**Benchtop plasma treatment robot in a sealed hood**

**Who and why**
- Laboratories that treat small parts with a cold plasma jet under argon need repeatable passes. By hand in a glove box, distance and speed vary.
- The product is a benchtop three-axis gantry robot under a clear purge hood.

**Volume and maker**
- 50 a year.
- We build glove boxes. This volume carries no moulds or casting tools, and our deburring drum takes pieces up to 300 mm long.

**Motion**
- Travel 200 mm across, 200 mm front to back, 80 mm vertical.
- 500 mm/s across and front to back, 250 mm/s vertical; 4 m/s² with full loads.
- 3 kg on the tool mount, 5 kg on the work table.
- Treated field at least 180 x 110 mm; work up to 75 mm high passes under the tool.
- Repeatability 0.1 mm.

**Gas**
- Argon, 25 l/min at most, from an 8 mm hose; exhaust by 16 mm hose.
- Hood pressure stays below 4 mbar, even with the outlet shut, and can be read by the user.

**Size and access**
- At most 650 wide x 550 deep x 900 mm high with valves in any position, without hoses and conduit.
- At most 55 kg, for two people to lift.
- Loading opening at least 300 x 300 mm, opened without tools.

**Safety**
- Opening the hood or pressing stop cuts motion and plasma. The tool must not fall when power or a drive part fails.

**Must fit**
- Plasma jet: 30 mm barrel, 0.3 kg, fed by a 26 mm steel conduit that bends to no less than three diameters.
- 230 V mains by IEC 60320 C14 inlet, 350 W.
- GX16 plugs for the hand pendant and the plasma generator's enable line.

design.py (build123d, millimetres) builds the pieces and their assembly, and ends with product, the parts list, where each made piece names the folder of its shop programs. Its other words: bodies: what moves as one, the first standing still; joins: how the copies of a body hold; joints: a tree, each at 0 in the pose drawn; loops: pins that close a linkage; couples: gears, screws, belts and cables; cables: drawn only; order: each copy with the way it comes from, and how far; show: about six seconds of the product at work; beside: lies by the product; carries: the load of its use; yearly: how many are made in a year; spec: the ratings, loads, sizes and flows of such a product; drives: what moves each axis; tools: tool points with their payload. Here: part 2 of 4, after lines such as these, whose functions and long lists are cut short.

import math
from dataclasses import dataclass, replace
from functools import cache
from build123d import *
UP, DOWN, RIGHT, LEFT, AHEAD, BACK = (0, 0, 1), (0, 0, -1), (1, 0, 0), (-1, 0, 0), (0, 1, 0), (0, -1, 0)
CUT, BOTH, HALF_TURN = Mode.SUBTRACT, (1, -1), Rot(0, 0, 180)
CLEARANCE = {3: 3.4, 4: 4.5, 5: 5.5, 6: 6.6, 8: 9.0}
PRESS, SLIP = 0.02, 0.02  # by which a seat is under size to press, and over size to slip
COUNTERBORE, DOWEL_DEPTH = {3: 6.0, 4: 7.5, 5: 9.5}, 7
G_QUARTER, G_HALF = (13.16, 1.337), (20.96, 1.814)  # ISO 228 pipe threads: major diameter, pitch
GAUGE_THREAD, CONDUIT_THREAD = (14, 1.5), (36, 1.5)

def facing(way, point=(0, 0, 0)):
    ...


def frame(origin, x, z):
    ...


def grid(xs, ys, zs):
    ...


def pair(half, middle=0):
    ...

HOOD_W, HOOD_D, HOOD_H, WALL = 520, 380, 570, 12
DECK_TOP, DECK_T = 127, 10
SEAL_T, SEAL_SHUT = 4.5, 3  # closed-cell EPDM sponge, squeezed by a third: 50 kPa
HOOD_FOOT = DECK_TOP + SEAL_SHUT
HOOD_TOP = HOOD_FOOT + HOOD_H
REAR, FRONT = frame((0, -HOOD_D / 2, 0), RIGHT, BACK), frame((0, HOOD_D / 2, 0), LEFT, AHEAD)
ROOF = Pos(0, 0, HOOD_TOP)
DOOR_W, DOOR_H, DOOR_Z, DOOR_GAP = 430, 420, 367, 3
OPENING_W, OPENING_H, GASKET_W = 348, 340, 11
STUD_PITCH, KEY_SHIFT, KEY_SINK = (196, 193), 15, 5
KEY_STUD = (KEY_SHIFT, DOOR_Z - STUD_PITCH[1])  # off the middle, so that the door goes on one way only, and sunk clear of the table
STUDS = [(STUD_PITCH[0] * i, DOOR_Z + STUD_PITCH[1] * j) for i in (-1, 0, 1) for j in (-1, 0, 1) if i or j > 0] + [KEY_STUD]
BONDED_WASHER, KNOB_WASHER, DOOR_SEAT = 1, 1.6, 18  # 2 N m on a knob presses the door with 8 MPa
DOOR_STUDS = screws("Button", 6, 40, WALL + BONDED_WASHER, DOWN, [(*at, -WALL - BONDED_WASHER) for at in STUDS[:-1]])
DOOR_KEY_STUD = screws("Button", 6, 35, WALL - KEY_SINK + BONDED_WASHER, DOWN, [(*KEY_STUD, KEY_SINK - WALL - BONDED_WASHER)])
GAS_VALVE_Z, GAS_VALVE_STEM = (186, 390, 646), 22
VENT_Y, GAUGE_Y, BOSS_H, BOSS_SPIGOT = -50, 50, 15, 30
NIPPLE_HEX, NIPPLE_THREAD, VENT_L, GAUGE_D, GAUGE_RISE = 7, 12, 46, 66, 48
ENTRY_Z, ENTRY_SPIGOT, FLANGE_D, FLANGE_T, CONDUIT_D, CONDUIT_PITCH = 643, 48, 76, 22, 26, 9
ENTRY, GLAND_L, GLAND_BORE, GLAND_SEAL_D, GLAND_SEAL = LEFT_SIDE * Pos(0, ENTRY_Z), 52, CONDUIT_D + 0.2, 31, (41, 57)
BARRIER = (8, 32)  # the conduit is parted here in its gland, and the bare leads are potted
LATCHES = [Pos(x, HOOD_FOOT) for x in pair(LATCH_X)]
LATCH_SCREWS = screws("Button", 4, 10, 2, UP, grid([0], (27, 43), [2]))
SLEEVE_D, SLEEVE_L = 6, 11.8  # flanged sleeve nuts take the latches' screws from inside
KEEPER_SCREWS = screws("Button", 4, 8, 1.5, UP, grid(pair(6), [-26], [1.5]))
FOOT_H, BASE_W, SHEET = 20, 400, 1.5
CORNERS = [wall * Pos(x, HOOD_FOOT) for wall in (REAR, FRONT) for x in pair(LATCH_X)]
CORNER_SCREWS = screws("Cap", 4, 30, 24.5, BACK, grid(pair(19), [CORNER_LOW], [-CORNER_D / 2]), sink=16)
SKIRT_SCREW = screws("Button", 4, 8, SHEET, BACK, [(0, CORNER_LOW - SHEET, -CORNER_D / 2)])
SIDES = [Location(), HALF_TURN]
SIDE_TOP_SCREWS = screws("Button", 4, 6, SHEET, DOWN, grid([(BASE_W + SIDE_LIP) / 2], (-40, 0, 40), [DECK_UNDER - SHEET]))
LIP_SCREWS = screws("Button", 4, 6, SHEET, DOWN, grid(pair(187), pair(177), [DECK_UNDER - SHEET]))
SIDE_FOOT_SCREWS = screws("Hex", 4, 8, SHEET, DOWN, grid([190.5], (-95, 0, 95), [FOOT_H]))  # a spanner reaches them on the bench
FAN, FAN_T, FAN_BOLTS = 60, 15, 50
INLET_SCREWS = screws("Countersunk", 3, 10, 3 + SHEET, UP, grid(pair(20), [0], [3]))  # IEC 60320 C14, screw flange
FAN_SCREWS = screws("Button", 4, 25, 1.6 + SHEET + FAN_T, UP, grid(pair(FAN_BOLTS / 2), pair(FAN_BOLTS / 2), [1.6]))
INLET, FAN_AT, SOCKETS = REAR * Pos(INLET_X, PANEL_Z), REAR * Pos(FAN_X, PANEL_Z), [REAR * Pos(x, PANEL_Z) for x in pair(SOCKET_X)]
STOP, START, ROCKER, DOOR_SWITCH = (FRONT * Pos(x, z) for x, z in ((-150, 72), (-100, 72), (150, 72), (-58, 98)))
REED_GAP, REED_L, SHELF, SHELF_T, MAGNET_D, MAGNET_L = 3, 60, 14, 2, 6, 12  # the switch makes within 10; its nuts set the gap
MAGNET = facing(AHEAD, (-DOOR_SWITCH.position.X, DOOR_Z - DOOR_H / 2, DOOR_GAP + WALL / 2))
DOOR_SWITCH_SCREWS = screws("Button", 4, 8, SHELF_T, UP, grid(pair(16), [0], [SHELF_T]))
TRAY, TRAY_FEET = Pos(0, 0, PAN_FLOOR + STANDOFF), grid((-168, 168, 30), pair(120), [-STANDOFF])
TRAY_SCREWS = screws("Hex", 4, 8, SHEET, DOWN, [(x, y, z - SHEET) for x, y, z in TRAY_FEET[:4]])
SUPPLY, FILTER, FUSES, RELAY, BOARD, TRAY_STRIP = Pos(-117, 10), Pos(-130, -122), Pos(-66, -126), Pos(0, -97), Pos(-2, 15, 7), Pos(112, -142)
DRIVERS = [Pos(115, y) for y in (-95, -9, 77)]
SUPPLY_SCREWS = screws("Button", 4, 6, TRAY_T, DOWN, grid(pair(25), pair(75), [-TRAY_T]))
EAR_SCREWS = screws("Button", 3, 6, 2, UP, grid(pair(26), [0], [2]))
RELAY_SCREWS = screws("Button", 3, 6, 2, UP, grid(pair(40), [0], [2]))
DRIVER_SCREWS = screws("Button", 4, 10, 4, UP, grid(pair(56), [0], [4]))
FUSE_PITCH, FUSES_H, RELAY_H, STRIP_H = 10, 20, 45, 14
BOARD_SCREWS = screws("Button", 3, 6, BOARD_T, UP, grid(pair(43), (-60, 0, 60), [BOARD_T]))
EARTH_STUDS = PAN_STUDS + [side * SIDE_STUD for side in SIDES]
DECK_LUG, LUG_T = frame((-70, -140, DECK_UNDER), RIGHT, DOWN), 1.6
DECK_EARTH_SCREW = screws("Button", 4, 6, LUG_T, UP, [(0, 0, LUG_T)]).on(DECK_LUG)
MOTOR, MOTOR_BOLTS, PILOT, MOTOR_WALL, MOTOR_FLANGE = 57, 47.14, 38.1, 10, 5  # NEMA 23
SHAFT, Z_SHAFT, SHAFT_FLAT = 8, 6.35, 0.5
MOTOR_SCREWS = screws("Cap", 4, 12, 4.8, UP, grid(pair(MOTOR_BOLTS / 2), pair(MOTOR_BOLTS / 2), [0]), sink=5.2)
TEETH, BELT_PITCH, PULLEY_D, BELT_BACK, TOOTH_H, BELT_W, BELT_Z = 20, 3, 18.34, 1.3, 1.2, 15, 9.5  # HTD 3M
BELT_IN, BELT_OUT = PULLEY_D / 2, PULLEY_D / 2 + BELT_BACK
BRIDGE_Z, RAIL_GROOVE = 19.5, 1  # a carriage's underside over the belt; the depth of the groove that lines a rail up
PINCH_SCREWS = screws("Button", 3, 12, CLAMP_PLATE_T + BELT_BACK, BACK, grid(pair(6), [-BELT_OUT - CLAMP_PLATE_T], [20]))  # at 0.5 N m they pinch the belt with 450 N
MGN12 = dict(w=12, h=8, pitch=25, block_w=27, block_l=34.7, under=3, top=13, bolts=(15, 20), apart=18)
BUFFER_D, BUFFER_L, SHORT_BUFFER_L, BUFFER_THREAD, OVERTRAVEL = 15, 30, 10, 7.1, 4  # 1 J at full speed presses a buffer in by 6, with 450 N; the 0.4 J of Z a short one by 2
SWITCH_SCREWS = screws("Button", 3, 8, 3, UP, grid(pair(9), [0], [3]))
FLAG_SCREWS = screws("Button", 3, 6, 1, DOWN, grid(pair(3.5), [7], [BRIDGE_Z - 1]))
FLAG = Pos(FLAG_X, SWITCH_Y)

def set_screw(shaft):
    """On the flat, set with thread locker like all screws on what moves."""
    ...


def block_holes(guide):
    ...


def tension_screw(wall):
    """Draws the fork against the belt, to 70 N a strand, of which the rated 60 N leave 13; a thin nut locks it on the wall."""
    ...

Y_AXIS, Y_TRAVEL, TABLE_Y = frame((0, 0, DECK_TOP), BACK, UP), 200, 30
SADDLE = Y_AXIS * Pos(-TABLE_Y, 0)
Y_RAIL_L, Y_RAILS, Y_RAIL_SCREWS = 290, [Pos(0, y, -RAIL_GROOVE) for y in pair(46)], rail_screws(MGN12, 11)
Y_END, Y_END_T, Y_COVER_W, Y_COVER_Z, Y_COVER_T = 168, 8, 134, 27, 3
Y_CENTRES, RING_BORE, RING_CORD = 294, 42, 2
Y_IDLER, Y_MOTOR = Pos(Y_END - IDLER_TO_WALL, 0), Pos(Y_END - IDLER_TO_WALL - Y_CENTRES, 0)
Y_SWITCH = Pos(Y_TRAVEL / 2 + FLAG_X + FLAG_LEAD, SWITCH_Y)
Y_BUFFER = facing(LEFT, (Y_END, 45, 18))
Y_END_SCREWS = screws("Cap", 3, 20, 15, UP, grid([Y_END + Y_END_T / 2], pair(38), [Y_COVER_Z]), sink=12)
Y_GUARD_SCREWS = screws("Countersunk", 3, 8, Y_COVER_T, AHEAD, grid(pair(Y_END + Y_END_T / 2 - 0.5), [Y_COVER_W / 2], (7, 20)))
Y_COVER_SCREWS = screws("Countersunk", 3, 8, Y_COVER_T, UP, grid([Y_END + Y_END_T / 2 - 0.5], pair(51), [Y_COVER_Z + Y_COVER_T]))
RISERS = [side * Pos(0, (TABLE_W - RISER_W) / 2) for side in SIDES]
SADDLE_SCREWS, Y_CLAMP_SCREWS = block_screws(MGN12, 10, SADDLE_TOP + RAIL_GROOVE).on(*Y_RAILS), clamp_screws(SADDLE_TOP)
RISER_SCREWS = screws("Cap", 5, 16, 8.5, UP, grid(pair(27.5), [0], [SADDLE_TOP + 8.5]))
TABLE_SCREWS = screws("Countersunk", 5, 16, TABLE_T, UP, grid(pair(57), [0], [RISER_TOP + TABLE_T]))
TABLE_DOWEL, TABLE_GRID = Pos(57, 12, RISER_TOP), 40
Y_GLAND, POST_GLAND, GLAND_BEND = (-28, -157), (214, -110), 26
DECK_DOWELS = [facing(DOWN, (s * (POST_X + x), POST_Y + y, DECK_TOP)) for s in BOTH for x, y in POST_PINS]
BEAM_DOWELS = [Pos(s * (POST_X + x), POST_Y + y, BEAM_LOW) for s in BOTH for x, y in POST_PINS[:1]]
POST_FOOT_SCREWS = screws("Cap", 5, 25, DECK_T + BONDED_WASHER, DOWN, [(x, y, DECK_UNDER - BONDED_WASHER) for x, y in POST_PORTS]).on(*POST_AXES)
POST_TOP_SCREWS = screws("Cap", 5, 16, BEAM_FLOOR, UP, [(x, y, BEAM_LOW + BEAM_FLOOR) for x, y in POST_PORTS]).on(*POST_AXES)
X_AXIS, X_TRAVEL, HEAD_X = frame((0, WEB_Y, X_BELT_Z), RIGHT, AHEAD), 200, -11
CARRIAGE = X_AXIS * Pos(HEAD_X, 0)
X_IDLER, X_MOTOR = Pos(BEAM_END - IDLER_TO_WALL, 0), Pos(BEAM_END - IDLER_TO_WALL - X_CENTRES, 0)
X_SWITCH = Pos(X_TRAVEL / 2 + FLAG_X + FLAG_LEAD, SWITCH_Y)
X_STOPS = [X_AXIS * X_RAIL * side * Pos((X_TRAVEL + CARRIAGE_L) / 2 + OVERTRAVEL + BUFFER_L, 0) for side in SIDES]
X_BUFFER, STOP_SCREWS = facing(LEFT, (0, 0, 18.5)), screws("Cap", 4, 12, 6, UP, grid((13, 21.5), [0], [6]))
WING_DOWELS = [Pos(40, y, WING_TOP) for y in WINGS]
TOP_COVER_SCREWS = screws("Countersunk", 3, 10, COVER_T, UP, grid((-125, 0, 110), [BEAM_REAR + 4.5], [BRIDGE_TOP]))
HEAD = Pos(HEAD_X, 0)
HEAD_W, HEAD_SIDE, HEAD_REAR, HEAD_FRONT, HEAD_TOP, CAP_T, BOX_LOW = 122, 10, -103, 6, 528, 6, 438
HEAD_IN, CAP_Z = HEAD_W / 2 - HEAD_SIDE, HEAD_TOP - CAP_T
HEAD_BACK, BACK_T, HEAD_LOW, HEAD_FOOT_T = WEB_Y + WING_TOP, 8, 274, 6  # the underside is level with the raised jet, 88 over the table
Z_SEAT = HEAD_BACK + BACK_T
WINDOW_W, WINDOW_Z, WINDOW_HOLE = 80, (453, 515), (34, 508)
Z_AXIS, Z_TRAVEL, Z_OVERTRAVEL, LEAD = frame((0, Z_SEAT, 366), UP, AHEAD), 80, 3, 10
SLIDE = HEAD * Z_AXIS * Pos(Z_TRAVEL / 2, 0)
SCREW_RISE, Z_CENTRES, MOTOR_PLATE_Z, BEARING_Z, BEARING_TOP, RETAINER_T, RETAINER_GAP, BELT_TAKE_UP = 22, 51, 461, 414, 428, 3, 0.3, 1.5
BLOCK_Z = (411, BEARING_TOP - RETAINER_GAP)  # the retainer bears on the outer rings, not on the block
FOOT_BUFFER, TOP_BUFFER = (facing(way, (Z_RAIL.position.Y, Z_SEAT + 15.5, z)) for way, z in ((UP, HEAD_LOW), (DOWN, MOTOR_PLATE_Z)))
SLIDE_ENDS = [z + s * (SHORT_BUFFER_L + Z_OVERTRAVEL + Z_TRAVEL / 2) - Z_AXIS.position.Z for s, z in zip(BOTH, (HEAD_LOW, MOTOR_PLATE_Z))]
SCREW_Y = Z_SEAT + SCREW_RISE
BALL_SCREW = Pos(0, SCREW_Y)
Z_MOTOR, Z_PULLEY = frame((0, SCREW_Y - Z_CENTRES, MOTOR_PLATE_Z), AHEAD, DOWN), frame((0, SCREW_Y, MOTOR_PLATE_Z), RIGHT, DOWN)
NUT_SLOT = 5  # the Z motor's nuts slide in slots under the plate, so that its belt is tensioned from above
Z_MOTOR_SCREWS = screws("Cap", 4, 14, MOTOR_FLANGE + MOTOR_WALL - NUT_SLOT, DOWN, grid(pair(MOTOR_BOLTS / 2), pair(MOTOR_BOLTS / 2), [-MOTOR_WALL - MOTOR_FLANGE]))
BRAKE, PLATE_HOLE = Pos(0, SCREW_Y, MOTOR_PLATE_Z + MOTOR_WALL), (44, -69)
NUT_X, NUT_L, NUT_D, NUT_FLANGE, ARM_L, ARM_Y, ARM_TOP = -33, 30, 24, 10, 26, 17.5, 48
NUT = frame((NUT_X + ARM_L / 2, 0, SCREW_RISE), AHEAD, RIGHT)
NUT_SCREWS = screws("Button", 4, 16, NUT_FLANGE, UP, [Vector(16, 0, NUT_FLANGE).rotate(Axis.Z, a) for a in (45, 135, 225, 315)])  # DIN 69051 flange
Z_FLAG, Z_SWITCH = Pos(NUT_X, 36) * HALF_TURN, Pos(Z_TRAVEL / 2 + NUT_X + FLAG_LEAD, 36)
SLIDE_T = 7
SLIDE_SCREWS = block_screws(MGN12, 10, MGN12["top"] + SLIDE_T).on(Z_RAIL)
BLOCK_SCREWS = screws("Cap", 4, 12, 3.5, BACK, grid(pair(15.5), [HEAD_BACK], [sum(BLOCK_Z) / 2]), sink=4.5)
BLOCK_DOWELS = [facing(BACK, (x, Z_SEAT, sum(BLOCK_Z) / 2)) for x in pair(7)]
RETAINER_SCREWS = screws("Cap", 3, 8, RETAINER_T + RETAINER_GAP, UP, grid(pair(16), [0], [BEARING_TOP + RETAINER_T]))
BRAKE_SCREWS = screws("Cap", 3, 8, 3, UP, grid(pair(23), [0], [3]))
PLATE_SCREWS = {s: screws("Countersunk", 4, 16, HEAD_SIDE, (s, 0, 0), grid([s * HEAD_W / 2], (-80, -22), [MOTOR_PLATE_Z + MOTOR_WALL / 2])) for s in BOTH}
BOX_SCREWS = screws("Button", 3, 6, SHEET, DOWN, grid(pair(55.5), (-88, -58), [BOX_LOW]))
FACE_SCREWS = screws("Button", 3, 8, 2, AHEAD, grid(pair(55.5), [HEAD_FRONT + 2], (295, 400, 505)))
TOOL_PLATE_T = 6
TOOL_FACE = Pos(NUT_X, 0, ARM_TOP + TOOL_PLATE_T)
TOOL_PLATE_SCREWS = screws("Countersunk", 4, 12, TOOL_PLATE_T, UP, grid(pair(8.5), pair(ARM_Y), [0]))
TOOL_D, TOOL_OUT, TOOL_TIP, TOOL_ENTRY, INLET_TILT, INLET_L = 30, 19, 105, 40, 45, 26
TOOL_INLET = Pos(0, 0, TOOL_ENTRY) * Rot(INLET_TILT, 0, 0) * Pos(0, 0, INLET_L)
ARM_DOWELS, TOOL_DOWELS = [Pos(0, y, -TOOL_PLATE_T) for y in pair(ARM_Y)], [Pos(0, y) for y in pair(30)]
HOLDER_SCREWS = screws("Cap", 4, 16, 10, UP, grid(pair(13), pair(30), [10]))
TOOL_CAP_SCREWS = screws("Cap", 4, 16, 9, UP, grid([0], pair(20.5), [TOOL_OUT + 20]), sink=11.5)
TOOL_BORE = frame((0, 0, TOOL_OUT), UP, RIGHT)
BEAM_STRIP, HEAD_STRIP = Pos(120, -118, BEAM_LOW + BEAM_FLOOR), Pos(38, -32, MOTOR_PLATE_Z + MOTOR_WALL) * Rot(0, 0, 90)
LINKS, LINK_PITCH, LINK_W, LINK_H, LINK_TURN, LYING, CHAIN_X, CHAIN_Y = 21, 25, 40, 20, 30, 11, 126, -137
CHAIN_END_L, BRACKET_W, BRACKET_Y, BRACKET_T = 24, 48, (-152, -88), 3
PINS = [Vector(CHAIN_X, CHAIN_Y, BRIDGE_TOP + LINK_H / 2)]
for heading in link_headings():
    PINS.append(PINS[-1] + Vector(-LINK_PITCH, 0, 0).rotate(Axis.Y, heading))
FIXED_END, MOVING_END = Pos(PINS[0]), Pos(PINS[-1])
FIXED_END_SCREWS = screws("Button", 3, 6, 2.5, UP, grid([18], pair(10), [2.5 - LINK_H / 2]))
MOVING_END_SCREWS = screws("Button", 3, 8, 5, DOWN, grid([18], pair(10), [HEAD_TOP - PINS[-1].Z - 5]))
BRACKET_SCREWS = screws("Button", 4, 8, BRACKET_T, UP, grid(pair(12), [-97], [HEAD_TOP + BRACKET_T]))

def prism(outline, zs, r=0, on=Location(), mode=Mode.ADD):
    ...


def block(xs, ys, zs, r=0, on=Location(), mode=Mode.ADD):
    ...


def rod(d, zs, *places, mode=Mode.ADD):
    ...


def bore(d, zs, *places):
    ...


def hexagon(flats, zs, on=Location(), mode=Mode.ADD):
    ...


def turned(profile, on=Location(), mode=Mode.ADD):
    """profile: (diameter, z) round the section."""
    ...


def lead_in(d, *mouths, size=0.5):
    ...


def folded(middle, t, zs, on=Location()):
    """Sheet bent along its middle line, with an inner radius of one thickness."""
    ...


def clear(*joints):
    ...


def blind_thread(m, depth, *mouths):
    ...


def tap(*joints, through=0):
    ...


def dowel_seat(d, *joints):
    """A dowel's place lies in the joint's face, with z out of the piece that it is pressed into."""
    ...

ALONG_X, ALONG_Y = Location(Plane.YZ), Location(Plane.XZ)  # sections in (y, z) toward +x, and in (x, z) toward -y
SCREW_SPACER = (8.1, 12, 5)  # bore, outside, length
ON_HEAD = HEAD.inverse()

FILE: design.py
def make_motor_plate():
    with BuildPart() as p:
        block(pair(HEAD_IN), (HEAD_REAR + 4, HEAD_FRONT - 1), (MOTOR_PLATE_Z, MOTOR_PLATE_Z + MOTOR_WALL))
        bolts = [(s.position.X, s.position.Y) for s in MOTOR_SCREWS.seats]
        for width, depth, longer, places in ((PILOT + 0.1, MOTOR_WALL, 0, [(0, 0)]), (CLEARANCE[4], MOTOR_WALL, 0, bolts), (7.2, NUT_SLOT, 3, bolts)):
            with BuildSketch(Plane(Z_MOTOR)), Locations(*places):  # NEMA 23, slotted to tension the belt; the M4 nuts are held by their flats
                SlotCenterToCenter(2 * BELT_TAKE_UP + longer, width)
            extrude(amount=-depth, mode=CUT)
        blind_thread(4, BUFFER_THREAD, TOP_BUFFER)
        bore(20, (-MOTOR_WALL, 0), Z_PULLEY)  # centres the brake
        lead_in(20, BRAKE)
        bore(8, (0, MOTOR_WALL), Pos(*PLATE_HOLE, MOTOR_PLATE_Z))
        tap(BRAKE_SCREWS.on(BRAKE), EAR_SCREWS.on(HEAD_STRIP), *PLATE_SCREWS.values())
    return p.part


def make_bearing_block():
    with BuildPart() as p:
        block(pair(20.5), (Z_SEAT, SCREW_Y + 16), BLOCK_Z)
        bore(22, (BEARING_Z, BLOCK_Z[1]), BALL_SCREW)  # seat of two 708 bearings
        bore(18, BLOCK_Z, BALL_SCREW)
        lead_in(22, BALL_SCREW * Pos(0, 0, BLOCK_Z[1]))
        tap(BLOCK_SCREWS, RETAINER_SCREWS.on(BALL_SCREW))
        dowel_seat(4, *BLOCK_DOWELS)
    return p.part


def make_retainer():
    height = (BEARING_TOP, BEARING_TOP + RETAINER_T)
    with BuildPart() as p:
        block(pair(21), pair(15), height, 3)
        bore(18, height)
        clear(RETAINER_SCREWS)
    return p.part


def make_z_slide():
    along, half, pad = pair(ARM_L / 2, NUT_X), ARM_Y + 4, MGN12["top"] - RAIL_GROOVE
    with BuildPart() as p:
        block(SLIDE_ENDS, (-49.5, -half), (pad, pad + SLIDE_T))
        block(along, pair(half), (5, 41))
        block(along, (half, 38), (BRIDGE_Z, 28))
        for y in pair(ARM_Y):
            block(along, pair(4, y), (41, ARM_TOP))
        bore(NUT_D, (along[0] - along[1], 0), NUT)
        lead_in(NUT_D, NUT)
        clear(SLIDE_SCREWS)
        tap(NUT_SCREWS.on(NUT), TOOL_PLATE_SCREWS.on(TOOL_FACE))
        tap(FLAG_SCREWS.on(Z_FLAG), through=8.5)
        dowel_seat(4, *[TOOL_FACE * at for at in ARM_DOWELS])
    return p.part


def make_tool_plate():
    with BuildPart() as p:
        block(pair(25), pair(44), (-TOOL_PLATE_T, 0), 4)
        clear(TOOL_PLATE_SCREWS)
        tap(HOLDER_SCREWS, through=TOOL_PLATE_T)
        bore(4 + SLIP, (0, TOOL_PLATE_T), *ARM_DOWELS)
        dowel_seat(5, *TOOL_DOWELS)
    return p.part


def make_tool_holder():
    with BuildPart() as p:
        block(pair(18), pair(36), (0, HOLDER_SCREWS.grip))
        block(pair(18), pair(25.5), (0, TOOL_OUT - 0.5))
        bore(TOOL_D, pair(18), TOOL_BORE)
        clear(HOLDER_SCREWS)
        tap(TOOL_CAP_SCREWS)
        bore(5 + SLIP, (0, HOLDER_SCREWS.grip), *TOOL_DOWELS)
    return p.part


def make_tool_cap():
    with BuildPart() as p:
        block(pair(12), pair(25.5), (TOOL_OUT + 0.5, TOOL_OUT + 20))
        bore(TOOL_D, pair(12), TOOL_BORE)
        clear(TOOL_CAP_SCREWS)
    return p.part


def make_head_rear_cover():
    y, low = HEAD_REAR + SHEET / 2, BOX_LOW + SHEET / 2
    with BuildPart() as p:
        folded([(y, CAP_Z - 0.3), (y, low), (HEAD_BACK - 6, low)], SHEET, pair(HEAD_W / 2), ALONG_X)
        block(pair(WINDOW_W / 2), WINDOW_Z, pair(SHEET, -y), 3, ALONG_Y, CUT)
        clear(BOX_SCREWS)
    return p.part


def make_head_window():
    depth = (-HEAD_REAR - SHEET - 2, -HEAD_REAR - SHEET)
    with BuildPart() as p:
        block(pair(WINDOW_W / 2 + 8), (WINDOW_Z[0] - 8, WINDOW_Z[1] + 6), depth, 3, ALONG_Y)
        bore(11, depth, ALONG_Y * Pos(WINDOW_HOLE))
    return p.part


def make_head_front_cover():
    depth, middle = (-HEAD_FRONT - 2, -HEAD_FRONT), Z_AXIS.position.Z + NUT_X
    with BuildPart() as p:
        block(pair(HEAD_W / 2), (HEAD_LOW - HEAD_FOOT_T, CAP_Z - 0.3), depth, 1, ALONG_Y)
        for x in pair(ARM_Y):
            block(pair(5.5, x), pair((Z_TRAVEL + ARM_L) / 2 + Z_OVERTRAVEL + 3, middle), depth, 2, ALONG_Y, CUT)
        clear(FACE_SCREWS)
    return p.part


def make_chain_bracket():
    with BuildPart() as p:
        block(pair(BRACKET_W / 2), BRACKET_Y, (HEAD_TOP, HEAD_TOP + BRACKET_T), 3)
        clear(BRACKET_SCREWS)
        tap(MOVING_END_SCREWS.on(ON_HEAD * MOVING_END), through=BRACKET_T)
    return p.part


# ---------------------------------------------------------------- pieces: hood
PANE, WALL_HEIGHT = (-WALL, 0), (HOOD_FOOT, HOOD_TOP - WALL)


def sleeve_holes():
    bore(SLEEVE_D + 0.1, (-WALL - LATCH_SCREWS.grip, 0), *LATCH_SCREWS.on(*LATCHES).seats)


def make_roof():
    with BuildPart() as p:
        block(pair(HOOD_W / 2), pair(HOOD_D / 2), PANE)
        bore(BOSS_SPIGOT, PANE, Pos(0, VENT_Y), Pos(0, GAUGE_Y))
    return p.part


def make_rear_wall():
    with BuildPart() as p:
        block(pair(HOOD_W / 2 - WALL), WALL_HEIGHT, PANE)
        bore(G_QUARTER[0], PANE, *[Pos(0, z) for z in GAS_VALVE_Z])
        sleeve_holes()
    return p.part


def make_front_wall():
    with BuildPart() as p:
        block(pair(HOOD_W / 2 - WALL), WALL_HEIGHT, PANE)
        block(pair(OPENING_W / 2), pair(OPENING_H / 2, DOOR_Z), PANE, 6, mode=CUT)
        bore(6.2, PANE, *map(Pos, STUDS))
        bore(14, (-WALL, KEY_SINK - WALL), Pos(KEY_STUD))
        sleeve_holes()
    return p.part


def make_right_wall():
    with BuildPart() as p:
        block(pair(HOOD_D / 2), WALL_HEIGHT, PANE)
    return p.part


def make_left_wall():
    with BuildPart() as p:
        block(pair(HOOD_D / 2), WALL_HEIGHT, PANE)
        bore(ENTRY_SPIGOT, PANE, Pos(0, ENTRY_Z))
    return p.part


def make_door():
    depth = (DOOR_GAP, DOOR_GAP + WALL)
    with BuildPart() as p:
        block(pair(DOOR_W / 2), pair(DOOR_H / 2, DOOR_Z), depth, 4)
        bore(7, depth, *map(Pos, STUDS))
        bore(MAGNET_D + 0.1, (0, MAGNET_L), MAGNET)
    return p.part


def make_stop_nut():
    with BuildPart() as p:  # M6; the door lies on its broad face
        rod(DOOR_SEAT, (0, DOOR_GAP))
        block(pair(8), pair(DOOR_SEAT), (0, DOOR_GAP), mode=Mode.INTERSECT)
        bore(6, (0, DOOR_GAP))
    return p.part


def make_door_gasket():
    with BuildPart() as p:  # at its free thickness; the nuts on the studs stop the door, at 100 N a knob
        block(pair(OPENING_W / 2 + 2 + GASKET_W), pair(OPENING_H / 2 + 2 + GASKET_W, DOOR_Z), (0, SEAL_T), 16)
        block(pair(OPENING_W / 2 + 2), pair(OPENING_H / 2 + 2, DOOR_Z), (0, SEAL_T), 8, mode=CUT)
    return p.part


def make_hood_seal():
    with BuildPart() as p:  # at its free thickness; weight and latches squeeze it, at 175 N a latch
        block(pair(HOOD_W / 2 - 1), pair(HOOD_D / 2 - 1), (0, SEAL_T), 2)
        block(pair(HOOD_W / 2 - WALL + 1), pair(HOOD_D / 2 - WALL + 1), (0, SEAL_T), 2, mode=CUT)
    return p.part


BOSS_OUTSIDE = [(BOSS_SPIGOT - 1.1, -WALL), (BOSS_SPIGOT - 0.1, 0.5 - WALL), (BOSS_SPIGOT - 0.1, 0), (46, 0), (46, BOSS_H - 1), (44, BOSS_H)]
GAUGE_BOSS_OUTSIDE = [*BOSS_OUTSIDE[:3], (36, 0), (36, BOSS_H - 1), (34, BOSS_H)]
FLANGE_OUTSIDE = [(ENTRY_SPIGOT - 1.1, 0), (ENTRY_SPIGOT - 0.1, -0.5), (ENTRY_SPIGOT - 0.1, -WALL), (FLANGE_D, -WALL), (FLANGE_D, 1 - WALL - FLANGE_T), (FLANGE_D - 2, -WALL - FLANGE_T)]


def threaded_boss(outside, thread):
    with BuildPart() as p:
        turned(outside + [(thread[0], outside[-1][1]), (thread[0], outside[0][1])])
    return p.part


def make_vent_boss():
    return threaded_boss(BOSS_OUTSIDE, G_HALF)


def make_gauge_boss():
    return threaded_boss(GAUGE_BOSS_OUTSIDE, GAUGE_THREAD)


def make_conduit_flange():
    return threaded_boss(FLANGE_OUTSIDE, CONDUIT_THREAD)


# ---------------------------------------------------------------- bought: fasteners and glands
STANDARD = {"Cap": "ISO4762", "Button": "ISO7380", "Countersunk": "ISO10642", "Hex": "ISO4017"}


@cache
def make_screw(kind, m, length):
    shank = [(0, -length), (0.77 * m, -length), (m, 0.12 * m - length)]
    if kind == "Cap":
        d, top, key = {3: 5.5, 4: 7, 5: 8.5}[m], m, {3: 2.5, 4: 3, 5: 4}[m]
        head = [(m, 0), (d, 0), (d, 0.9 * m), (0.9 * d, top)]
    elif kind == "Button":
        d, top, key = {3: 5.7, 4: 7.6, 6: 10.5}[m], 0.55 * m, {3: 2, 4: 2.5, 6: 4}[m]
        head = [(m, 0), (d, 0), (d, 0.15 * top), (0.91 * d, 0.4 * top), (0.72 * d, 0.75 * top), (0.48 * d, top)]
    elif kind == "Hex":
        top, key, head = 0, {4: 7}[m], [(m, 0)]
    else:
        top, key = 0, {3: 2, 4: 2.5, 5: 3}[m]
        head = [(m, -0.62 * m), (2.24 * m, 0)]
    with BuildPart() as p:
        turned(shank + head + [(0, top)])
        if kind == "Hex":
            hexagon(key, (0, 0.7 * m))
        else:
            hexagon(key, (top - 0.42 * m, top), mode=CUT)
    return p.part


def make_set_screw():
    with BuildPart() as p:
        turned([(0, -5), (3.1, -5), (4, -4.5), (4, 0), (0, 0)])
        hexagon(2, (-2, 0), mode=CUT)
    return p.part


@cache
def make_nut(m, flats, height):
    with BuildPart() as p:
        hexagon(flats, (0, height))
        turned([(m, 0), (flats, 0), (1.16 * flats, 0.05 * flats), (1.16 * flats, height - 0.05 * flats), (flats, height), (m, height)], mode=Mode.INTERSECT)
    return p.part


def make_lock_nut(m, flats, height):
    with BuildPart() as p:
        hexagon(flats, (0, 0.8 * m))
        turned([(0, 0.8 * m), (0.95 * flats, 0.8 * m), (0.8 * flats, height), (0, height)])
        bore(m, (0, height))
    return p.part


def make_o_ring():
    with BuildPart() as p:
        Torus((RING_BORE + RING_CORD) / 2, RING_CORD / 2)
    return p.part


def make_magnet():
    with BuildPart() as p:
        rod(MAGNET_D, (0, MAGNET_L))
    return p.part


@cache
def make_dowel(d, length):
    with BuildPart() as p:
        rod(d, (0, length))
        chamfer(p.edges().filter_by(GeomType.CIRCLE), d / 10)
    return p.part


def make_clinch_nut():
    with BuildPart() as p:
        turned([(4, -0.9), (5.4, -0.9), (5.4, 0), (7.9, 0), (7.9, 2), (4, 2)])
    return p.part


def make_sleeve_nut():
    with BuildPart() as p:
        turned([(0, 2), (11, 2), (12, 1), (12, 0), (SLEEVE_D, 0), (SLEEVE_D, -SLEEVE_L), (4, -SLEEVE_L), (4, -2), (0, -2)])
        hexagon(3, (0, 2), mode=CUT)
    return p.part


def make_earth_stud():
    with BuildPart() as p:
        turned([(0, 0), (4, 0), (4, 11.5), (3.1, 12), (0, 12)])
    return p.part


def make_earth_lug():
    with BuildPart() as p:
        block((-4.5, 16), pair(4.5), (0, LUG_T), 4)
        block((8, 16), pair(2.5), (0, 4))
        bore(4.3, (0, LUG_T))
    return p.part


def make_gland(m, flats, height, hole, thread=8):
    dome = 1.11 * flats
    with BuildPart() as p:
        turned([(hole, -thread), (m, -thread), (m, 0), (0.95 * m, 0), (0.95 * m, 0.24 * height), (dome, 0.24 * height), (dome, 0.75 * height), (0.94 * dome, 0.86 * height), (0.72 * dome, height), (hole, height)])
        hexagon(flats, (0, 0.15 * height))
        bore(hole, (0, height))
    return p.part


def make_elbow_gland():
    outlet = facing(LEFT, (-GLAND_BEND, 0, GLAND_BEND))
    with BuildPart() as p:
        turned([(8, -8), (16, -8), (16, 0), (8, 0)])
        hexagon(19, (0, 4))
        for d, mode in ((15, Mode.ADD), (8, CUT)):
            with BuildSketch():
                Circle(d / 2)
            revolve(axis=Axis((-GLAND_BEND, 0, 0), BACK), revolution_arc=90, mode=mode)
        hexagon(19, (0, 10), outlet)
        turned([(0, 10), (18, 10), (17, 13), (13, 15), (0, 15)], outlet)
        bore(8, (0, 15), outlet)
    return p.part


# ---------------------------------------------------------------- bought: drives and guides
def make_stator(length, shaft, bolt_hole):
    with BuildPart() as p:
        block(pair(MOTOR / 2), pair(MOTOR / 2), (-10, 0), 4)
        block(pair(MOTOR / 2 - 0.3), pair(MOTOR / 2 - 0.3), (11 - length, -10), 12)
        block(pair(MOTOR / 2), pair(MOTOR / 2), (-length, 11 - length), 9)
        for x, y, _ in grid(pair(MOTOR / 2), pair(MOTOR / 2), [0]):
            block(pair(9.5, x), pair(9.5, y), (-length, -MOTOR_FLANGE), 4, mode=CUT)
        block((MOTOR / 2, MOTOR / 2 + 4), pair(8), (1 - length, 9 - length))  # keyed socket
        rod(PILOT - 0.05, (0, 1.6))
        bore(31, (10 - length, -10))
        bore(shaft + 0.05, (2 - length, 1.6))
        bore(bolt_hole, (MOTOR_SCREWS.sink - MOTOR_FLANGE, MOTOR_SCREWS.sink), *MOTOR_SCREWS.seats)
    return p.part


def shaft_flat(shaft, zs):
    block((shaft / 2 - SHAFT_FLAT, shaft), pair(shaft), zs, mode=CUT)


def make_rotor(length, shaft):
    with BuildPart() as p:
        turned([(0, 3 - length), (shaft, 3 - length), (shaft, 10.05 - length), (30.6, 10.05 - length), (30.6, -10.05), (shaft, -10.05), (shaft, 20.5), (shaft - 1, 21), (0, 21)])
        shaft_flat(shaft, (4, 21))
    return p.part


def toothed_wheel(inside):
    turned([(inside, 0.5), (23, 0.5), (23, 1.5), (PULLEY_D, 1.5), (PULLEY_D, 17.5), (23, 17.5), (23, 18.5), (inside, 18.5)])
    with Locations((0, 0, BELT_Z)), PolarLocations(BELT_IN - 0.3, TEETH):
        Cylinder(0.95, 16, mode=CUT)


def make_pulley(shaft):
    with BuildPart() as p:
        toothed_wheel(shaft)
        turned([(shaft, -7), (18, -7), (18, 0.5), (shaft, 0.5)])
        bore(4, (-5.5, 2), set_screw(shaft))
    return p.part


def make_idler():
    with BuildPart() as p:
        toothed_wheel(7)
    return p.part


def make_belt(centres):
    with BuildPart() as p:
        with BuildSketch(Plane.XY.offset(BELT_Z)), Locations((centres / 2, 0)):
            SlotCenterToCenter(centres, 2 * BELT_OUT)
            SlotCenterToCenter(centres, 2 * BELT_IN, mode=CUT)
        extrude(amount=BELT_W / 2, both=True)
    return p.part


def rail_outline(guide, play=0):
    y, top = guide["w"] / 2 + play, guide["h"] + play
    half = [(y, 0), (y, guide["h"] - 3.6), (y - 1.1, guide["h"] - 2.5), (y, guide["h"] - 1.4), (y, top)]
    return half + [(-a, b) for a, b in reversed(half)]


def make_rail(guide, length, fixing):
    with BuildPart() as p:
        prism(rail_outline(guide), pair(length / 2), 0, ALONG_X)
        clear(fixing)
    return p.part


def make_guide_block(guide):
    with BuildPart() as p:
        block(pair(guide["block_l"] / 2 - 6), pair(guide["block_w"] / 2), (guide["under"], guide["top"]))
        block(pair(guide["block_l"] / 2), pair(guide["block_w"] / 2 - 0.4), (guide["under"], guide["top"] - 0.5))  # end caps with wipers
        prism(rail_outline(guide, 0.03), pair(guide["block_l"]), 0, ALONG_X, CUT)
        bore(3, (-4, 0), *map(Pos, block_holes(guide)))
    return p.part


def make_buffer(length):
    with BuildPart() as p:
        turned([(0, -6), (4, -6), (4, 0), (BUFFER_D, 0), (BUFFER_D, length - 1), (BUFFER_D - 2, length), (0, length)])
    return p.part


def make_home_switch():
    with BuildPart() as p:
        block(pair(13), pair(6.5), (0, 3), 2)
        for y in pair(4.5):
            block(pair(3.5), pair(2, y), (3, 14))
        clear(SWITCH_SCREWS)
    return p.part


LOCK_NUT_Z = BEARING_TOP + SCREW_SPACER[2]
LOCK_THREAD, SCREW_TOP = (LOCK_NUT_Z - 3, LOCK_NUT_Z + 7.5), 488


def make_ball_screw():
    with BuildPart() as p:  # it hangs in its thrust bearings with its lower end free
        turned([(0, HEAD_LOW - 2), (11, HEAD_LOW - 2), (12, HEAD_LOW - 1.5), (12, BEARING_Z), (8, BEARING_Z),
                (8, LOCK_THREAD[1]), (Z_SHAFT, LOCK_THREAD[1] + 0.8), (Z_SHAFT, SCREW_TOP - 0.5), (Z_SHAFT - 1, SCREW_TOP), (0, SCREW_TOP)])
        shaft_flat(Z_SHAFT, (MOTOR_PLATE_Z - 2, SCREW_TOP))
    return p.part


def make_ball_nut():
    with BuildPart() as p:
        rod(40, (0, NUT_FLANGE))
        block(pair(20), pair(15), (0, NUT_FLANGE), mode=Mode.INTERSECT)
        rod(NUT_D - 0.04, (-NUT_L, 0))
        bore(12.06, (-NUT_L, NUT_FLANGE))
        clear(NUT_SCREWS)
    return p.part


def make_brake():
    with BuildPart() as p:
        turned([(9, -2), (19.95, -2), (19.95, 0), (36, 0), (36, 25), (34, 26), (9, 26)])
        block(pair(28), pair(6), (0, 3), 4)
        bore(9, (0, 3))
        bore(28, (4, 12))
        clear(BRAKE_SCREWS)
    return p.part


def make_brake_disc():
    with BuildPart() as p:
        with BuildSketch(Plane.XY.offset(4.1)):
            Circle(13.5)
            with BuildSketch(mode=CUT):
                Circle(Z_SHAFT / 2 + 0.01)
                with Locations((Z_SHAFT / 2 - SHAFT_FLAT + 0.01, 0)):
                    Rectangle(Z_SHAFT, Z_SHAFT, align=(Align.MIN, Align.CENTER), mode=CUT)
        extrude(amount=7.8)
    return p.part


def make_torch():
    with BuildPart() as p:
        turned([(3, -TOOL_TIP), (8, -TOOL_TIP), (20, 16 - TOOL_TIP), (20, 28 - TOOL_TIP), (26, 28 - TOOL_TIP), (26, 38 - TOOL_TIP), (TOOL_D, 40 - TOOL_TIP),
                (TOOL_D, 18), (36, 18), (36, TOOL_ENTRY + 16), (32, TOOL_ENTRY + 19), (0, TOOL_ENTRY + 19), (0, TOOL_ENTRY), (16, TOOL_ENTRY), (16, 30 - TOOL_TIP), (3, 8 - TOOL_TIP)])
        rod(30, (-16, 0), TOOL_INLET)
    return p.part


# ---------------------------------------------------------------- bought: drag chain
def pin_cheeks(x, toward):
    """The inner side plates round the pins at x."""
    for s in BOTH:
        rod(LINK_H, (15 * s, 17.4 * s), ALONG_Y * Pos(x, 0))
        block((x, x + toward), (15 * s, 17.4 * s), pair(LINK_H / 2))
        rod(6, (15 * s, LINK_W / 2 * s), ALONG_Y * Pos(x, 0))


def eye_cheeks():
    """The outer side plates, which snap over the pins before them."""
    for s in BOTH:
        rod(LINK_H, (17.6 * s, LINK_W / 2 * s), ALONG_Y)
        block((0, 12), (17.6 * s, LINK_W / 2 * s), pair(LINK_H / 2))
    bore(6.2, pair(LINK_W), ALONG_Y)


def full_cheeks(xs):
    for s in BOTH:
        block(xs, (14.8 * s, LINK_W / 2 * s), pair(LINK_H / 2))


def make_chain_link():
    with BuildPart() as p:
        eye_cheeks()
        full_cheeks(pair(2, LINK_PITCH / 2))
        pin_cheeks(LINK_PITCH, -12)
        block((0.6, LINK_PITCH - 0.6), pair(14.8), (LINK_H / 2 - 2, LINK_H / 2))
        block(pair(6, LINK_PITCH / 2), pair(14.8), (-LINK_H / 2, 2 - LINK_H / 2))
    return p.part


def make_chain_fixed_end():
    with BuildPart() as p:
        pin_cheeks(0, 12)
        full_cheeks((10.5, CHAIN_END_L))
        block((0.6, CHAIN_END_L), pair(14.8), (-LINK_H / 2, FIXED_END_SCREWS.grip - LINK_H / 2))
        clear(FIXED_END_SCREWS)
    return p.part


def make_chain_moving_end():
    top = HEAD_TOP - PINS[-1].Z
    with BuildPart() as p:
        eye_cheeks()
        full_cheeks((10.5, CHAIN_END_L + 10))
        block((10.5, CHAIN_END_L + 10), pair(LINK_W / 2), (top - MOVING_END_SCREWS.grip, top))
        clear(MOVING_END_SCREWS)
    return p.part


# ---------------------------------------------------------------- bought: electrics
def make_foot():
    with BuildPart() as p:
        turned([(0, -FOOT_H), (34, -FOOT_H), (40, 0), (8, 0), (8, 11), (0, 11)])
    return p.part


def make_inlet():
    with BuildPart() as p:
        prism([(-26, -2.5), (-14, -11), (14, -11), (26, -2.5), (26, 2.5), (14, 11), (-14, 11), (-26, 2.5)], (0, 3), 3)
        block(pair(13.5), pair(9.7), (-20, 0), 2)
        prism([(-12, -8), (12, -8), (12, 3), (7, 8), (-7, 8), (-12, 3)], (-14, 3), 1, mode=CUT)
        for x, y in ((-7, -2), (0, 2), (7, -2)):
            block(pair(1, x), pair(2, y), (-26, -1))
        clear(INLET_SCREWS)
    return p.part


def make_round_socket(pins):
    with BuildPart() as p:  # GX16
        turned([(0, -12), (16, -12), (16, 0), (19, 0), (19, 2), (16, 2), (16, 8), (13, 8), (13, -2), (0, -2)])
        with Locations((0, 0, 2)), PolarLocations(3.5, pins, 90 + 180 / pins):
            Cylinder(0.75, 8)
        block(pair(1), (5.3, 7), (-2, 7))
    return p.part


def make_fan():
    depth = (-SHEET - FAN_T, -SHEET)
    with BuildPart() as p:
        block(pair(FAN / 2), pair(FAN / 2), depth, 4)
        bore(FAN - 3, depth)
        for turn in (0, 90):
            block(pair(FAN / 2 - 1), pair(1.5), (depth[0], depth[0] + 2), 0, Rot(0, 0, turn))
        rod(25, (depth[0], depth[1] - 1))
        with Locations((0, 0, sum(depth) / 2 + 0.5)), PolarLocations(19, 7):
            Box(16, 14, 1, rotation=(35, 0, 0))
        clear(FAN_SCREWS)
    return p.part


def make_fan_guard():
    with BuildPart() as p:
        for turn in (45, 135):
            block(pair(FAN_BOLTS / math.sqrt(2)), pair(0.8), (0, 1.6), 0, Rot(0, 0, turn))
        rod(8, (-1.6, 0), *FAN_SCREWS.seats)
        with Locations((0, 0, 2)):
            for r in (8, 14, 20, 26):
                Torus(r, 0.8)
        clear(FAN_SCREWS)
    return p.part

def make_stop_button():
    with BuildPart() as p:
        turned([(0, -40), (21, -40), (21, -14), (22, -14), (22, 0), (30, 0), (30, 8), (20, 8), (20, 16), (40, 16), (40, 23), (34, 27), (20, 29), (0, 29.5)])
    return p.part


def make_start_button():
    with BuildPart() as p:
        turned([(0, -26), (14, -26), (14, -12), (16, -12), (16, 0), (21, 0), (21, 4), (15, 4), (15, 7), (0, 7)])
    return p.part


def make_rocker():
    with BuildPart() as p:
        block(pair(18.5), pair(9), (0, 2))
        block(pair(17), pair(7.3), (-32, 0))
        prism([(-14, 2), (14, 2), (14, 7), (-14, 3)], pair(6), 0, ALONG_Y)
        prism([(-17.7, -SHEET), (17.7, -SHEET), (17, -9), (-17, -9)], pair(3), 0, ALONG_Y)
        for x in pair(10):
            block(pair(0.4, x), pair(3.15), (-40, -32))
    return p.part


def make_door_switch():
    with BuildPart() as p:
        turned([(0, -REED_L), (8, -REED_L), (12, 4 - REED_L), (12, -0.5), (11, 0), (0, 0)])
    return p.part


def make_supply():
    with BuildPart() as p:
        block(pair(57.5), pair(107.5), (0, 30))
        block(pair(55), (-107.5, -92), (16, 30), mode=CUT)
        with Locations((0, -100, 19)), GridLocations(9.5, 1, 10, 1):
            Box(1, 13, 6)
        with Locations((0, 45, 30)), PolarLocations(19, 12):
            Box(16, 4, 3, mode=CUT)
        tap(SUPPLY_SCREWS)
    return p.part


def make_driver():
    with BuildPart() as p:
        block(pair(60), pair(37.5), (0, 4), 2)
        block(pair(50), (-37.5, 26), (4, 34))
        for x in pair(23):
            block(pair(19, x), (26, 37), (4, 22))
        with Locations((0, -12, 34)), GridLocations(8, 1, 10, 1):
            Box(3, 36, 3, mode=CUT)
        clear(DRIVER_SCREWS)
    return p.part


def eared_case(width, height, fixing=EAR_SCREWS):
    ears = fixing.seats[1].position.X
    block(pair(ears + 4), pair(6), (0, 2), 3)
    block(pair(ears - 5), pair(width / 2), (0, height), 2)
    clear(fixing)


def make_filter():
    with BuildPart() as p:
        eared_case(28, 24)
    return p.part


def make_relay():
    with BuildPart() as p:
        eared_case(76, RELAY_H, RELAY_SCREWS)
        with Locations((0, 0, RELAY_H)), GridLocations(7.5, 60, 8, 2):
            Box(4, 4, 4, mode=CUT)
    return p.part


def make_fuse_block():
    with BuildPart() as p:
        eared_case(36, FUSES_H)
        with Locations((0, 0, FUSES_H)), GridLocations(FUSE_PITCH, 1, 4, 1):
            Box(3.8, 11, 16)
    return p.part


def make_terminal_strip():
    with BuildPart() as p:
        eared_case(16, STRIP_H)
        with Locations((0, 0, STRIP_H)), GridLocations(5, 8, 8, 2):
            Box(3, 3, 8, mode=CUT)
    return p.part


def make_grommet(inside, hole, bead, wall):
    with BuildPart() as p:
        turned([(inside, -2), (bead, -2), (bead, 0), (hole, 0), (hole, wall), (hole + 4, wall), (hole + 4, wall + 2), (inside, wall + 2)])
    return p.part


# ---------------------------------------------------------------- bought: fittings of the hood
STEM = frame((0, 0, GAS_VALVE_STEM), RIGHT, AHEAD)


def make_gas_valve():
    with BuildPart() as p:
        turned([(0, -WALL), (G_QUARTER[0], -WALL), (G_QUARTER[0], 45), (7, 46), (7, 52), (8, 52), (7, 57), (8, 57), (6.5, 62), (0, 62)])
        hexagon(19, (0, 7))
        block(pair(10), pair(10), pair(11, GAS_VALVE_STEM), 3)
        hexagon(16, (36, 44))
        rod(15, (0, 20), STEM)
        hexagon(19, (12, 16), STEM)
        bore(4.5, (-WALL, 62))
        bore(11, pair(6), STEM)
        bore(6, (0, 20), STEM)
    return p.part


def make_gas_valve_plug():
    with BuildPart() as p:
        turned([(0, -5.97), (10.94, -5.97), (10.94, 5.97), (5.94, 5.97), (5.94, 30), (0, 30)])
        bore(4.5, pair(6), ALONG_X)
    return p.part


def make_gas_valve_handle():
    with BuildPart() as p:
        prism([(-41, -5), (0, -9), (21, -4), (21, 4), (0, 9), (-41, 5)], (31, 40), 2.5)
        chamfer(p.edges().group_by(Axis.Z)[-1], 1.5)
        rod(19.5, (20.3, 36))
        bore(5.94, (20.3, 30))
    return p.part


def make_nipple():
    end = NIPPLE_HEX + NIPPLE_THREAD
    with BuildPart() as p:
        turned([(0, -NIPPLE_THREAD), (19.5, -NIPPLE_THREAD), (G_HALF[0], 1 - NIPPLE_THREAD), (G_HALF[0], end - 1), (19.5, end), (0, end)])
        hexagon(23, (0, NIPPLE_HEX))
        bore(15, (-NIPPLE_THREAD, end))
    return p.part


def make_hose_tail():
    with BuildPart() as p:
        turned([(0, -NIPPLE_THREAD), (19.5, -NIPPLE_THREAD), (G_HALF[0], 1 - NIPPLE_THREAD), (G_HALF[0], 0), (16, 0), (16, 23), (17.5, 23), (16, 30), (17.5, 30), (16, 37), (0, 37)])
        hexagon(23, (0, NIPPLE_HEX))
        bore(12, (-NIPPLE_THREAD, 37))
    return p.part


def make_vent_valve():
    half = VENT_L / 2
    with BuildPart() as p:
        turned([(0, -13), (28, -13), (31, -11), (31, 10), (28, 13), (0, 13)])
        hexagon(26, (-half, -13))
        hexagon(27, (13, half), Rot(0, 0, 30))
        rod(15, (0, 20), ALONG_X)
        hexagon(13, (20, 24), ALONG_X)  # the stem's packing nut
        block(pair(4.5), pair(8), (14, 16.2), 1, ALONG_Y)  # a framed panel
        block(pair(3.7), pair(7.2), (15.6, 16.2), 0.5, ALONG_Y, CUT)
        for s in BOTH:
            bore(G_HALF[0], (s * half, s * (half - NIPPLE_THREAD - 1)))
        bore(12, pair(half))
        Sphere(10, mode=CUT)
        bore(8, (0, 24), ALONG_X)
    return p.part


def make_vent_ball():
    with BuildPart() as p:  # ball, stem, nut and lever
        Sphere(9.97)
        bore(12, pair(11), ALONG_Y)
        rod(7.94, (8.5, 33), ALONG_X)
        prism([(24.3, -9), (26.3, -9), (26.3, 9), (41, 22), (41, 66), (39, 66), (39, 23), (24.3, 10)], pair(6.5))
        hexagon(11, (26.3, 31), ALONG_X)
    return p.part


def make_vent_grip():
    with BuildPart() as p:
        block((25, 70), pair(8), (37, 43), 4, ALONG_X)
        block(pair(1 - PRESS, 40), (25, 66), pair(6.5 - PRESS), mode=CUT)
    return p.part


def make_relief_valve():
    """The gas comes from a flow regulator, 25 l/min at most, which loses 0.2 mbar in the valve's bore."""
    with BuildPart() as p:
        turned([(0, -DECK_T), (G_HALF[0], -DECK_T), (G_HALF[0], 0), (26, 0), (26, 32), (23, 34), (16, 34), (16, 52), (17.5, 52), (16, 59), (17.5, 59), (16, 66), (0, 66)])
        hexagon(27, (0, 8))
        bore(14, (-DECK_T, 20))
        bore(14, (22, 66))
    return p.part


DIAL = frame((0, 0, GAUGE_RISE), LEFT, AHEAD)


def make_gauge_case():
    with BuildPart() as p:
        turned([(0, -12), (GAUGE_D - 4, -12), (GAUGE_D, -10), (GAUGE_D, 15.2), (GAUGE_D - 2, 15.2), (GAUGE_D - 2, -9), (0, -9)])
        block(pair(7), (-GAUGE_D, 0), pair(7), mode=CUT)
        bore(3, (-12, -9), *GAUGE_SCREWS)
        bore(6, (-2, 0), GAUGE_PLUG)
    return p.part


GAUGE_SCREWS, GAUGE_PLUG = [Pos(-5, 14), Pos(-16, -16)], facing(AHEAD, (0, GAUGE_D / 2, -3))


def make_gauge_screw():
    with BuildPart() as p:
        turned([(0, -13.6), (3.5, -13.4), (5, -12), (3, -12), (3, -9), (0, -9)])
    return p.part


def make_gauge_plug():
    with BuildPart() as p:
        turned([(0, -2), (6, -2), (6, 0), (9, 0), (9, 3), (8, 4), (0, 4)])
    return p.part


def make_gauge_socket():
    with BuildPart() as p:
        rod(GAUGE_THREAD[0], (-12, 0))
        hexagon(19, (0, 6))
        block(pair(7), pair(7), (6, GAUGE_RISE + 7))
        bore(3, (-12, 20))
    return p.part


def make_gauge_dial():
    with BuildPart() as p:
        rod(GAUGE_D - 2, (7, 9))
        with Locations((0, 0, 9)), PolarLocations(26, 21, -45, 270, endpoint=True):
            Box(5, 0.8, 0.8, mode=CUT)
    return p.part


def make_gauge_pointer():
    with BuildPart() as p:
        rod(5, (9, 11.5))
        prism([(-1.5, -8), (1.5, -8), (0.3, 25), (-0.3, 25)], (10.5, 11))
    return p.part


def make_gauge_glass():
    with BuildPart() as p:
        rod(GAUGE_D - 0.4, (16, 18))
    return p.part


def make_gauge_bezel():
    with BuildPart() as p:
        turned([(GAUGE_D, 9), (GAUGE_D + 1.6, 9), (GAUGE_D + 1.6, 18), (GAUGE_D - 1, 19.2), (GAUGE_D - 6, 19.2), (GAUGE_D - 6, 18), (GAUGE_D, 18)])
    return p.part


def make_knob():
    with BuildPart() as p:
        with BuildSketch(Plane.XY.offset(11)) as star:
            Circle(20)
            with PolarLocations(22, 7):
                Circle(5.5, mode=CUT)
            fillet(star.vertices(), 2.5)
        extrude(amount=12)
        chamfer(p.edges().group_by(Axis.Z)[-1], 1.2)
        turned([(0, 0), (16, 0), (19, 11), (0, 11)])
        bore(6, (0, 14))
    return p.part


LATCH_PIVOT, LATCH_TRUNNION, LATCH_BAR = (16, 8), (36, 5.8), (-6, 6)  # the pull runs 2 past the pivot, and holds the lever shut


def make_latch_base():
    pivot = ALONG_X * Pos(LATCH_PIVOT)
    with BuildPart() as p:
        block(pair(20), (8, 26), (0, LATCH_SCREWS.grip), 4)
        block(pair(8), (8, 50), (0, LATCH_SCREWS.grip), 4)
        for x in pair(5.25):
            block(pair(4.5, LATCH_PIVOT[0]), (0, LATCH_PIVOT[1]), pair(0.75, x), 0, ALONG_X)
            rod(9, pair(0.75, x), pivot)
        rod(4, pair(7.7), pivot)
        clear(LATCH_SCREWS)
    return p.part


def make_latch_lever():
    pivot, heel = ALONG_X * Pos(LATCH_PIVOT), LATCH_PIVOT[0]
    with BuildPart() as p:
        prism([(heel, 2.5), (22, 2), (42, 2), (54, 13), (70, 13), (70, 14.5), (heel, 14.5)], pair(7.7), 0, ALONG_X)
        rod(11, pair(7.7), pivot)  # the round heel lets it swing 90 degrees; 55 free the keeper
        block(pair(6.2), (heel, 54), (0, 13), mode=CUT)
        block(pair(6.2), (0, heel), (0, 14.5), mode=CUT)
        block(pair(4.5), (22, 48), (13, 14.5), 2, mode=CUT)
        bore(4, pair(8), pivot, ALONG_X * Pos(LATCH_TRUNNION))
    return p.part


def make_latch_grip():
    with BuildPart() as p:
        block(pair(11), (56, 76), (10.5, 17), 5)
        block(pair(7.7), (56, 70), (13, 14.5), mode=CUT)
    return p.part


def make_latch_bail():
    pull = Vector(0, *LATCH_TRUNNION) - Vector(0, *LATCH_BAR)
    with BuildPart() as p:
        rod(4, pair(11.2), ALONG_X * Pos(LATCH_TRUNNION), ALONG_X * Pos(LATCH_BAR))
        rod(2.6, (0, pull.length), *[facing(pull, (x, *LATCH_BAR)) for x in pair(9.5)])
    return p.part


def make_latch_keeper():
    lip = LATCH_BAR[0] + 2
    with BuildPart() as p:
        block(pair(12), (-32, -18), (0, 1.5), 3)
        prism([(-20, 0), (-14, 0), (-12, 1), (lip + 2, 1), (lip + 2, 10.5), (lip - 3, 10.5), (lip - 3, 8.5), (lip, 8.5), (lip, 3), (-12, 3), (-15, 1.5), (-20, 1.5)], pair(7.5), 0, ALONG_X)
        clear(KEEPER_SCREWS)
    return p.part


def ribbed_hose(*runs):
    across, outside, inside = Vector(AHEAD), [], []
    for run in runs:
        ribs = round(run.length / CONDUIT_PITCH)
        for k in range(ribs):
            for share, d in ((0, CONDUIT_D - 2.2), (0.35, CONDUIT_D), (0.65, CONDUIT_D)):
                way = run % ((k + share) / ribs)
                across = (across - way * across.dot(way)).normalized()
                plane = Plane(run @ ((k + share) / ribs), x_dir=across, z_dir=way)
                outside.append(Wire.make_circle(d / 2, plane))
                if share == 0 and k % 2 == 0:
                    inside.append(Wire.make_circle(CONDUIT_D / 2 - 3, plane))
    inside.append(Wire.make_circle(CONDUIT_D / 2 - 3, plane))
    with BuildPart() as p:
        add(Solid.make_loft(outside, ruled=True))
        add(Solid.make_loft(inside, ruled=True), mode=CUT)
    return p.part


def make_conduit(depth, points, way):
    """From that depth in the gland through the points, and out along way."""
    with BuildLine():
        straight = Line((ENTRY * Pos(0, 0, depth)).position, points[0])
        curve = Spline(*points, tangents=(straight % 1, way), tangent_scalars=(1, 1))
    return ribbed_hose(straight, curve)


def make_conduit_gland():
    gland = make_gland(CONDUIT_THREAD[0], 50, GLAND_L, GLAND_BORE, 14)
    with BuildPart() as p:
        add(gland)
        bore(GLAND_SEAL_D, GLAND_SEAL)
    return p.part


def make_gland_seal():
    with BuildPart() as p:  # at its free bore; the conduit's ribs squeeze it by a sixth
        rod(GLAND_SEAL_D, GLAND_SEAL)
        bore(CONDUIT_D - 1, GLAND_SEAL)
    return p.part


def make_barrier():
    with BuildPart() as p:
        rod(GLAND_BORE, BARRIER)
    return p.part


def make_conduit_fitting():
    with BuildPart() as p:
        hexagon(46, (0, 8))
        turned([(0, 8), (46, 8), (46, 12), (38, 14), (38, 26), (36, 27), (0, 27)])
        bore(30, (0, 27))
    return p.part


# ---------------------------------------------------------------- places
PULLEYS = [X_AXIS * X_MOTOR, Y_AXIS * Y_MOTOR, HEAD * Z_MOTOR, HEAD * Z_PULLEY]
MOTORS = [at * Pos(0, 0, -MOTOR_WALL) for at in PULLEYS[:3]]
SET_SCREWS = [at * set_screw(shaft) for at, shaft in zip(PULLEYS, (SHAFT, SHAFT, Z_SHAFT, Z_SHAFT))]
IDLERS = [X_AXIS * X_IDLER, Y_AXIS * Y_IDLER]
HEAD_AXIS, SCREW_AXIS = HEAD * Z_AXIS, HEAD * BALL_SCREW
SWITCHES = [X_AXIS * X_SWITCH, Y_AXIS * Y_SWITCH, HEAD_AXIS * Z_SWITCH]
FLAGS = [CARRIAGE * FLAG, SADDLE * FLAG, SLIDE * Z_FLAG]
GAS_VALVES = [REAR * Pos(0, z) for z in GAS_VALVE_Z]
VENT = ROOF * Pos(0, VENT_Y, BOSS_H + NIPPLE_HEX + VENT_L / 2)
GAUGE = ROOF * Pos(0, GAUGE_Y, BOSS_H)
KNOBS = [FRONT * Pos(x, z, DOOR_GAP + WALL + KNOB_WASHER) for x, z in STUDS]
LUGS = [*(at * Pos(0, 0, SHEET) for at in EARTH_STUDS), DECK_LUG]
BUFFERS = [*(at * X_BUFFER for at in X_STOPS), *(Y_AXIS * side * Y_BUFFER for side in SIDES)]
SMALL_DOWELS = [*(CARRIAGE * at for at in WING_DOWELS), *(HEAD * at for at in BLOCK_DOWELS), *(SLIDE * TOOL_FACE * at for at in ARM_DOWELS)]
LARGE_DOWELS = [*(SADDLE * at * TABLE_DOWEL for at in RISERS), *(SLIDE * TOOL_FACE * at * Pos(0, 0, DOWEL_DEPTH - TOOL_PLATE_T) for at in TOOL_DOWELS), *DECK_DOWELS, *BEAM_DOWELS]
FIXINGS = {
    "inlet": INLET_SCREWS.on(INLET), "fan": FAN_SCREWS.on(FAN_AT), "door switch": DOOR_SWITCH_SCREWS.on(DOOR_SWITCH),
    "supply": SUPPLY_SCREWS.on(TRAY * SUPPLY), "drivers": DRIVER_SCREWS.on(*DRIVERS).on(TRAY), "board": BOARD_SCREWS.on(TRAY * BOARD),
    "tray parts": EAR_SCREWS.on(FILTER, FUSES, TRAY_STRIP).on(TRAY), "relay": RELAY_SCREWS.on(TRAY * RELAY), "tray": TRAY_SCREWS.on(TRAY),
    "side tops": SIDE_TOP_SCREWS.on(*SIDES), "side feet": SIDE_FOOT_SCREWS.on(*SIDES), "lips": LIP_SCREWS, "deck earth": DECK_EARTH_SCREW,
    "corners": CORNER_SCREWS.on(*CORNERS), "skirts": SKIRT_SCREW.on(*CORNERS),
    "rear keepers": KEEPER_SCREWS.on(*CORNERS[:2]), "front keepers": KEEPER_SCREWS.on(*CORNERS[2:]),
    "rear latches": LATCH_SCREWS.on(*CORNERS[:2]), "front latches": LATCH_SCREWS.on(*CORNERS[2:]), "studs": DOOR_STUDS.on(FRONT), "key stud": DOOR_KEY_STUD.on(FRONT),
    "x motor": MOTOR_SCREWS.on(PULLEYS[0]), "y motor": MOTOR_SCREWS.on(PULLEYS[1] * Pos(0, 0, BONDED_WASHER)), "z motor": Z_MOTOR_SCREWS.on(PULLEYS[2]),
    **{f"{axis} switch": SWITCH_SCREWS.on(at) for axis, at in zip("xyz", SWITCHES)},
    **{f"{axis} flag": FLAG_SCREWS.on(at) for axis, at in zip("xyz", FLAGS)},
    "y rails": Y_RAIL_SCREWS.on(*Y_RAILS).on(Y_AXIS), "y ends": Y_END_SCREWS.on(*SIDES).on(Y_AXIS), "y cover": Y_COVER_SCREWS.on(*SIDES).on(Y_AXIS),
    **{f"y guard {k}": Y_GUARD_SCREWS.on(Y_AXIS * side) for k, side in enumerate(SIDES, 1)},
    "y tension": tension_screw(Y_END_T).on(IDLERS[1]), "saddle": SADDLE_SCREWS.on(SADDLE), "y clamp": Y_CLAMP_SCREWS.on(SADDLE), "y pinch": PINCH_SCREWS.on(SADDLE),
    "risers": RISER_SCREWS.on(*RISERS).on(SADDLE), "table": TABLE_SCREWS.on(*RISERS).on(SADDLE),
    "post feet": POST_FOOT_SCREWS, "post tops": POST_TOP_SCREWS, "beam strip": EAR_SCREWS.on(BEAM_STRIP), "top cover": TOP_COVER_SCREWS,
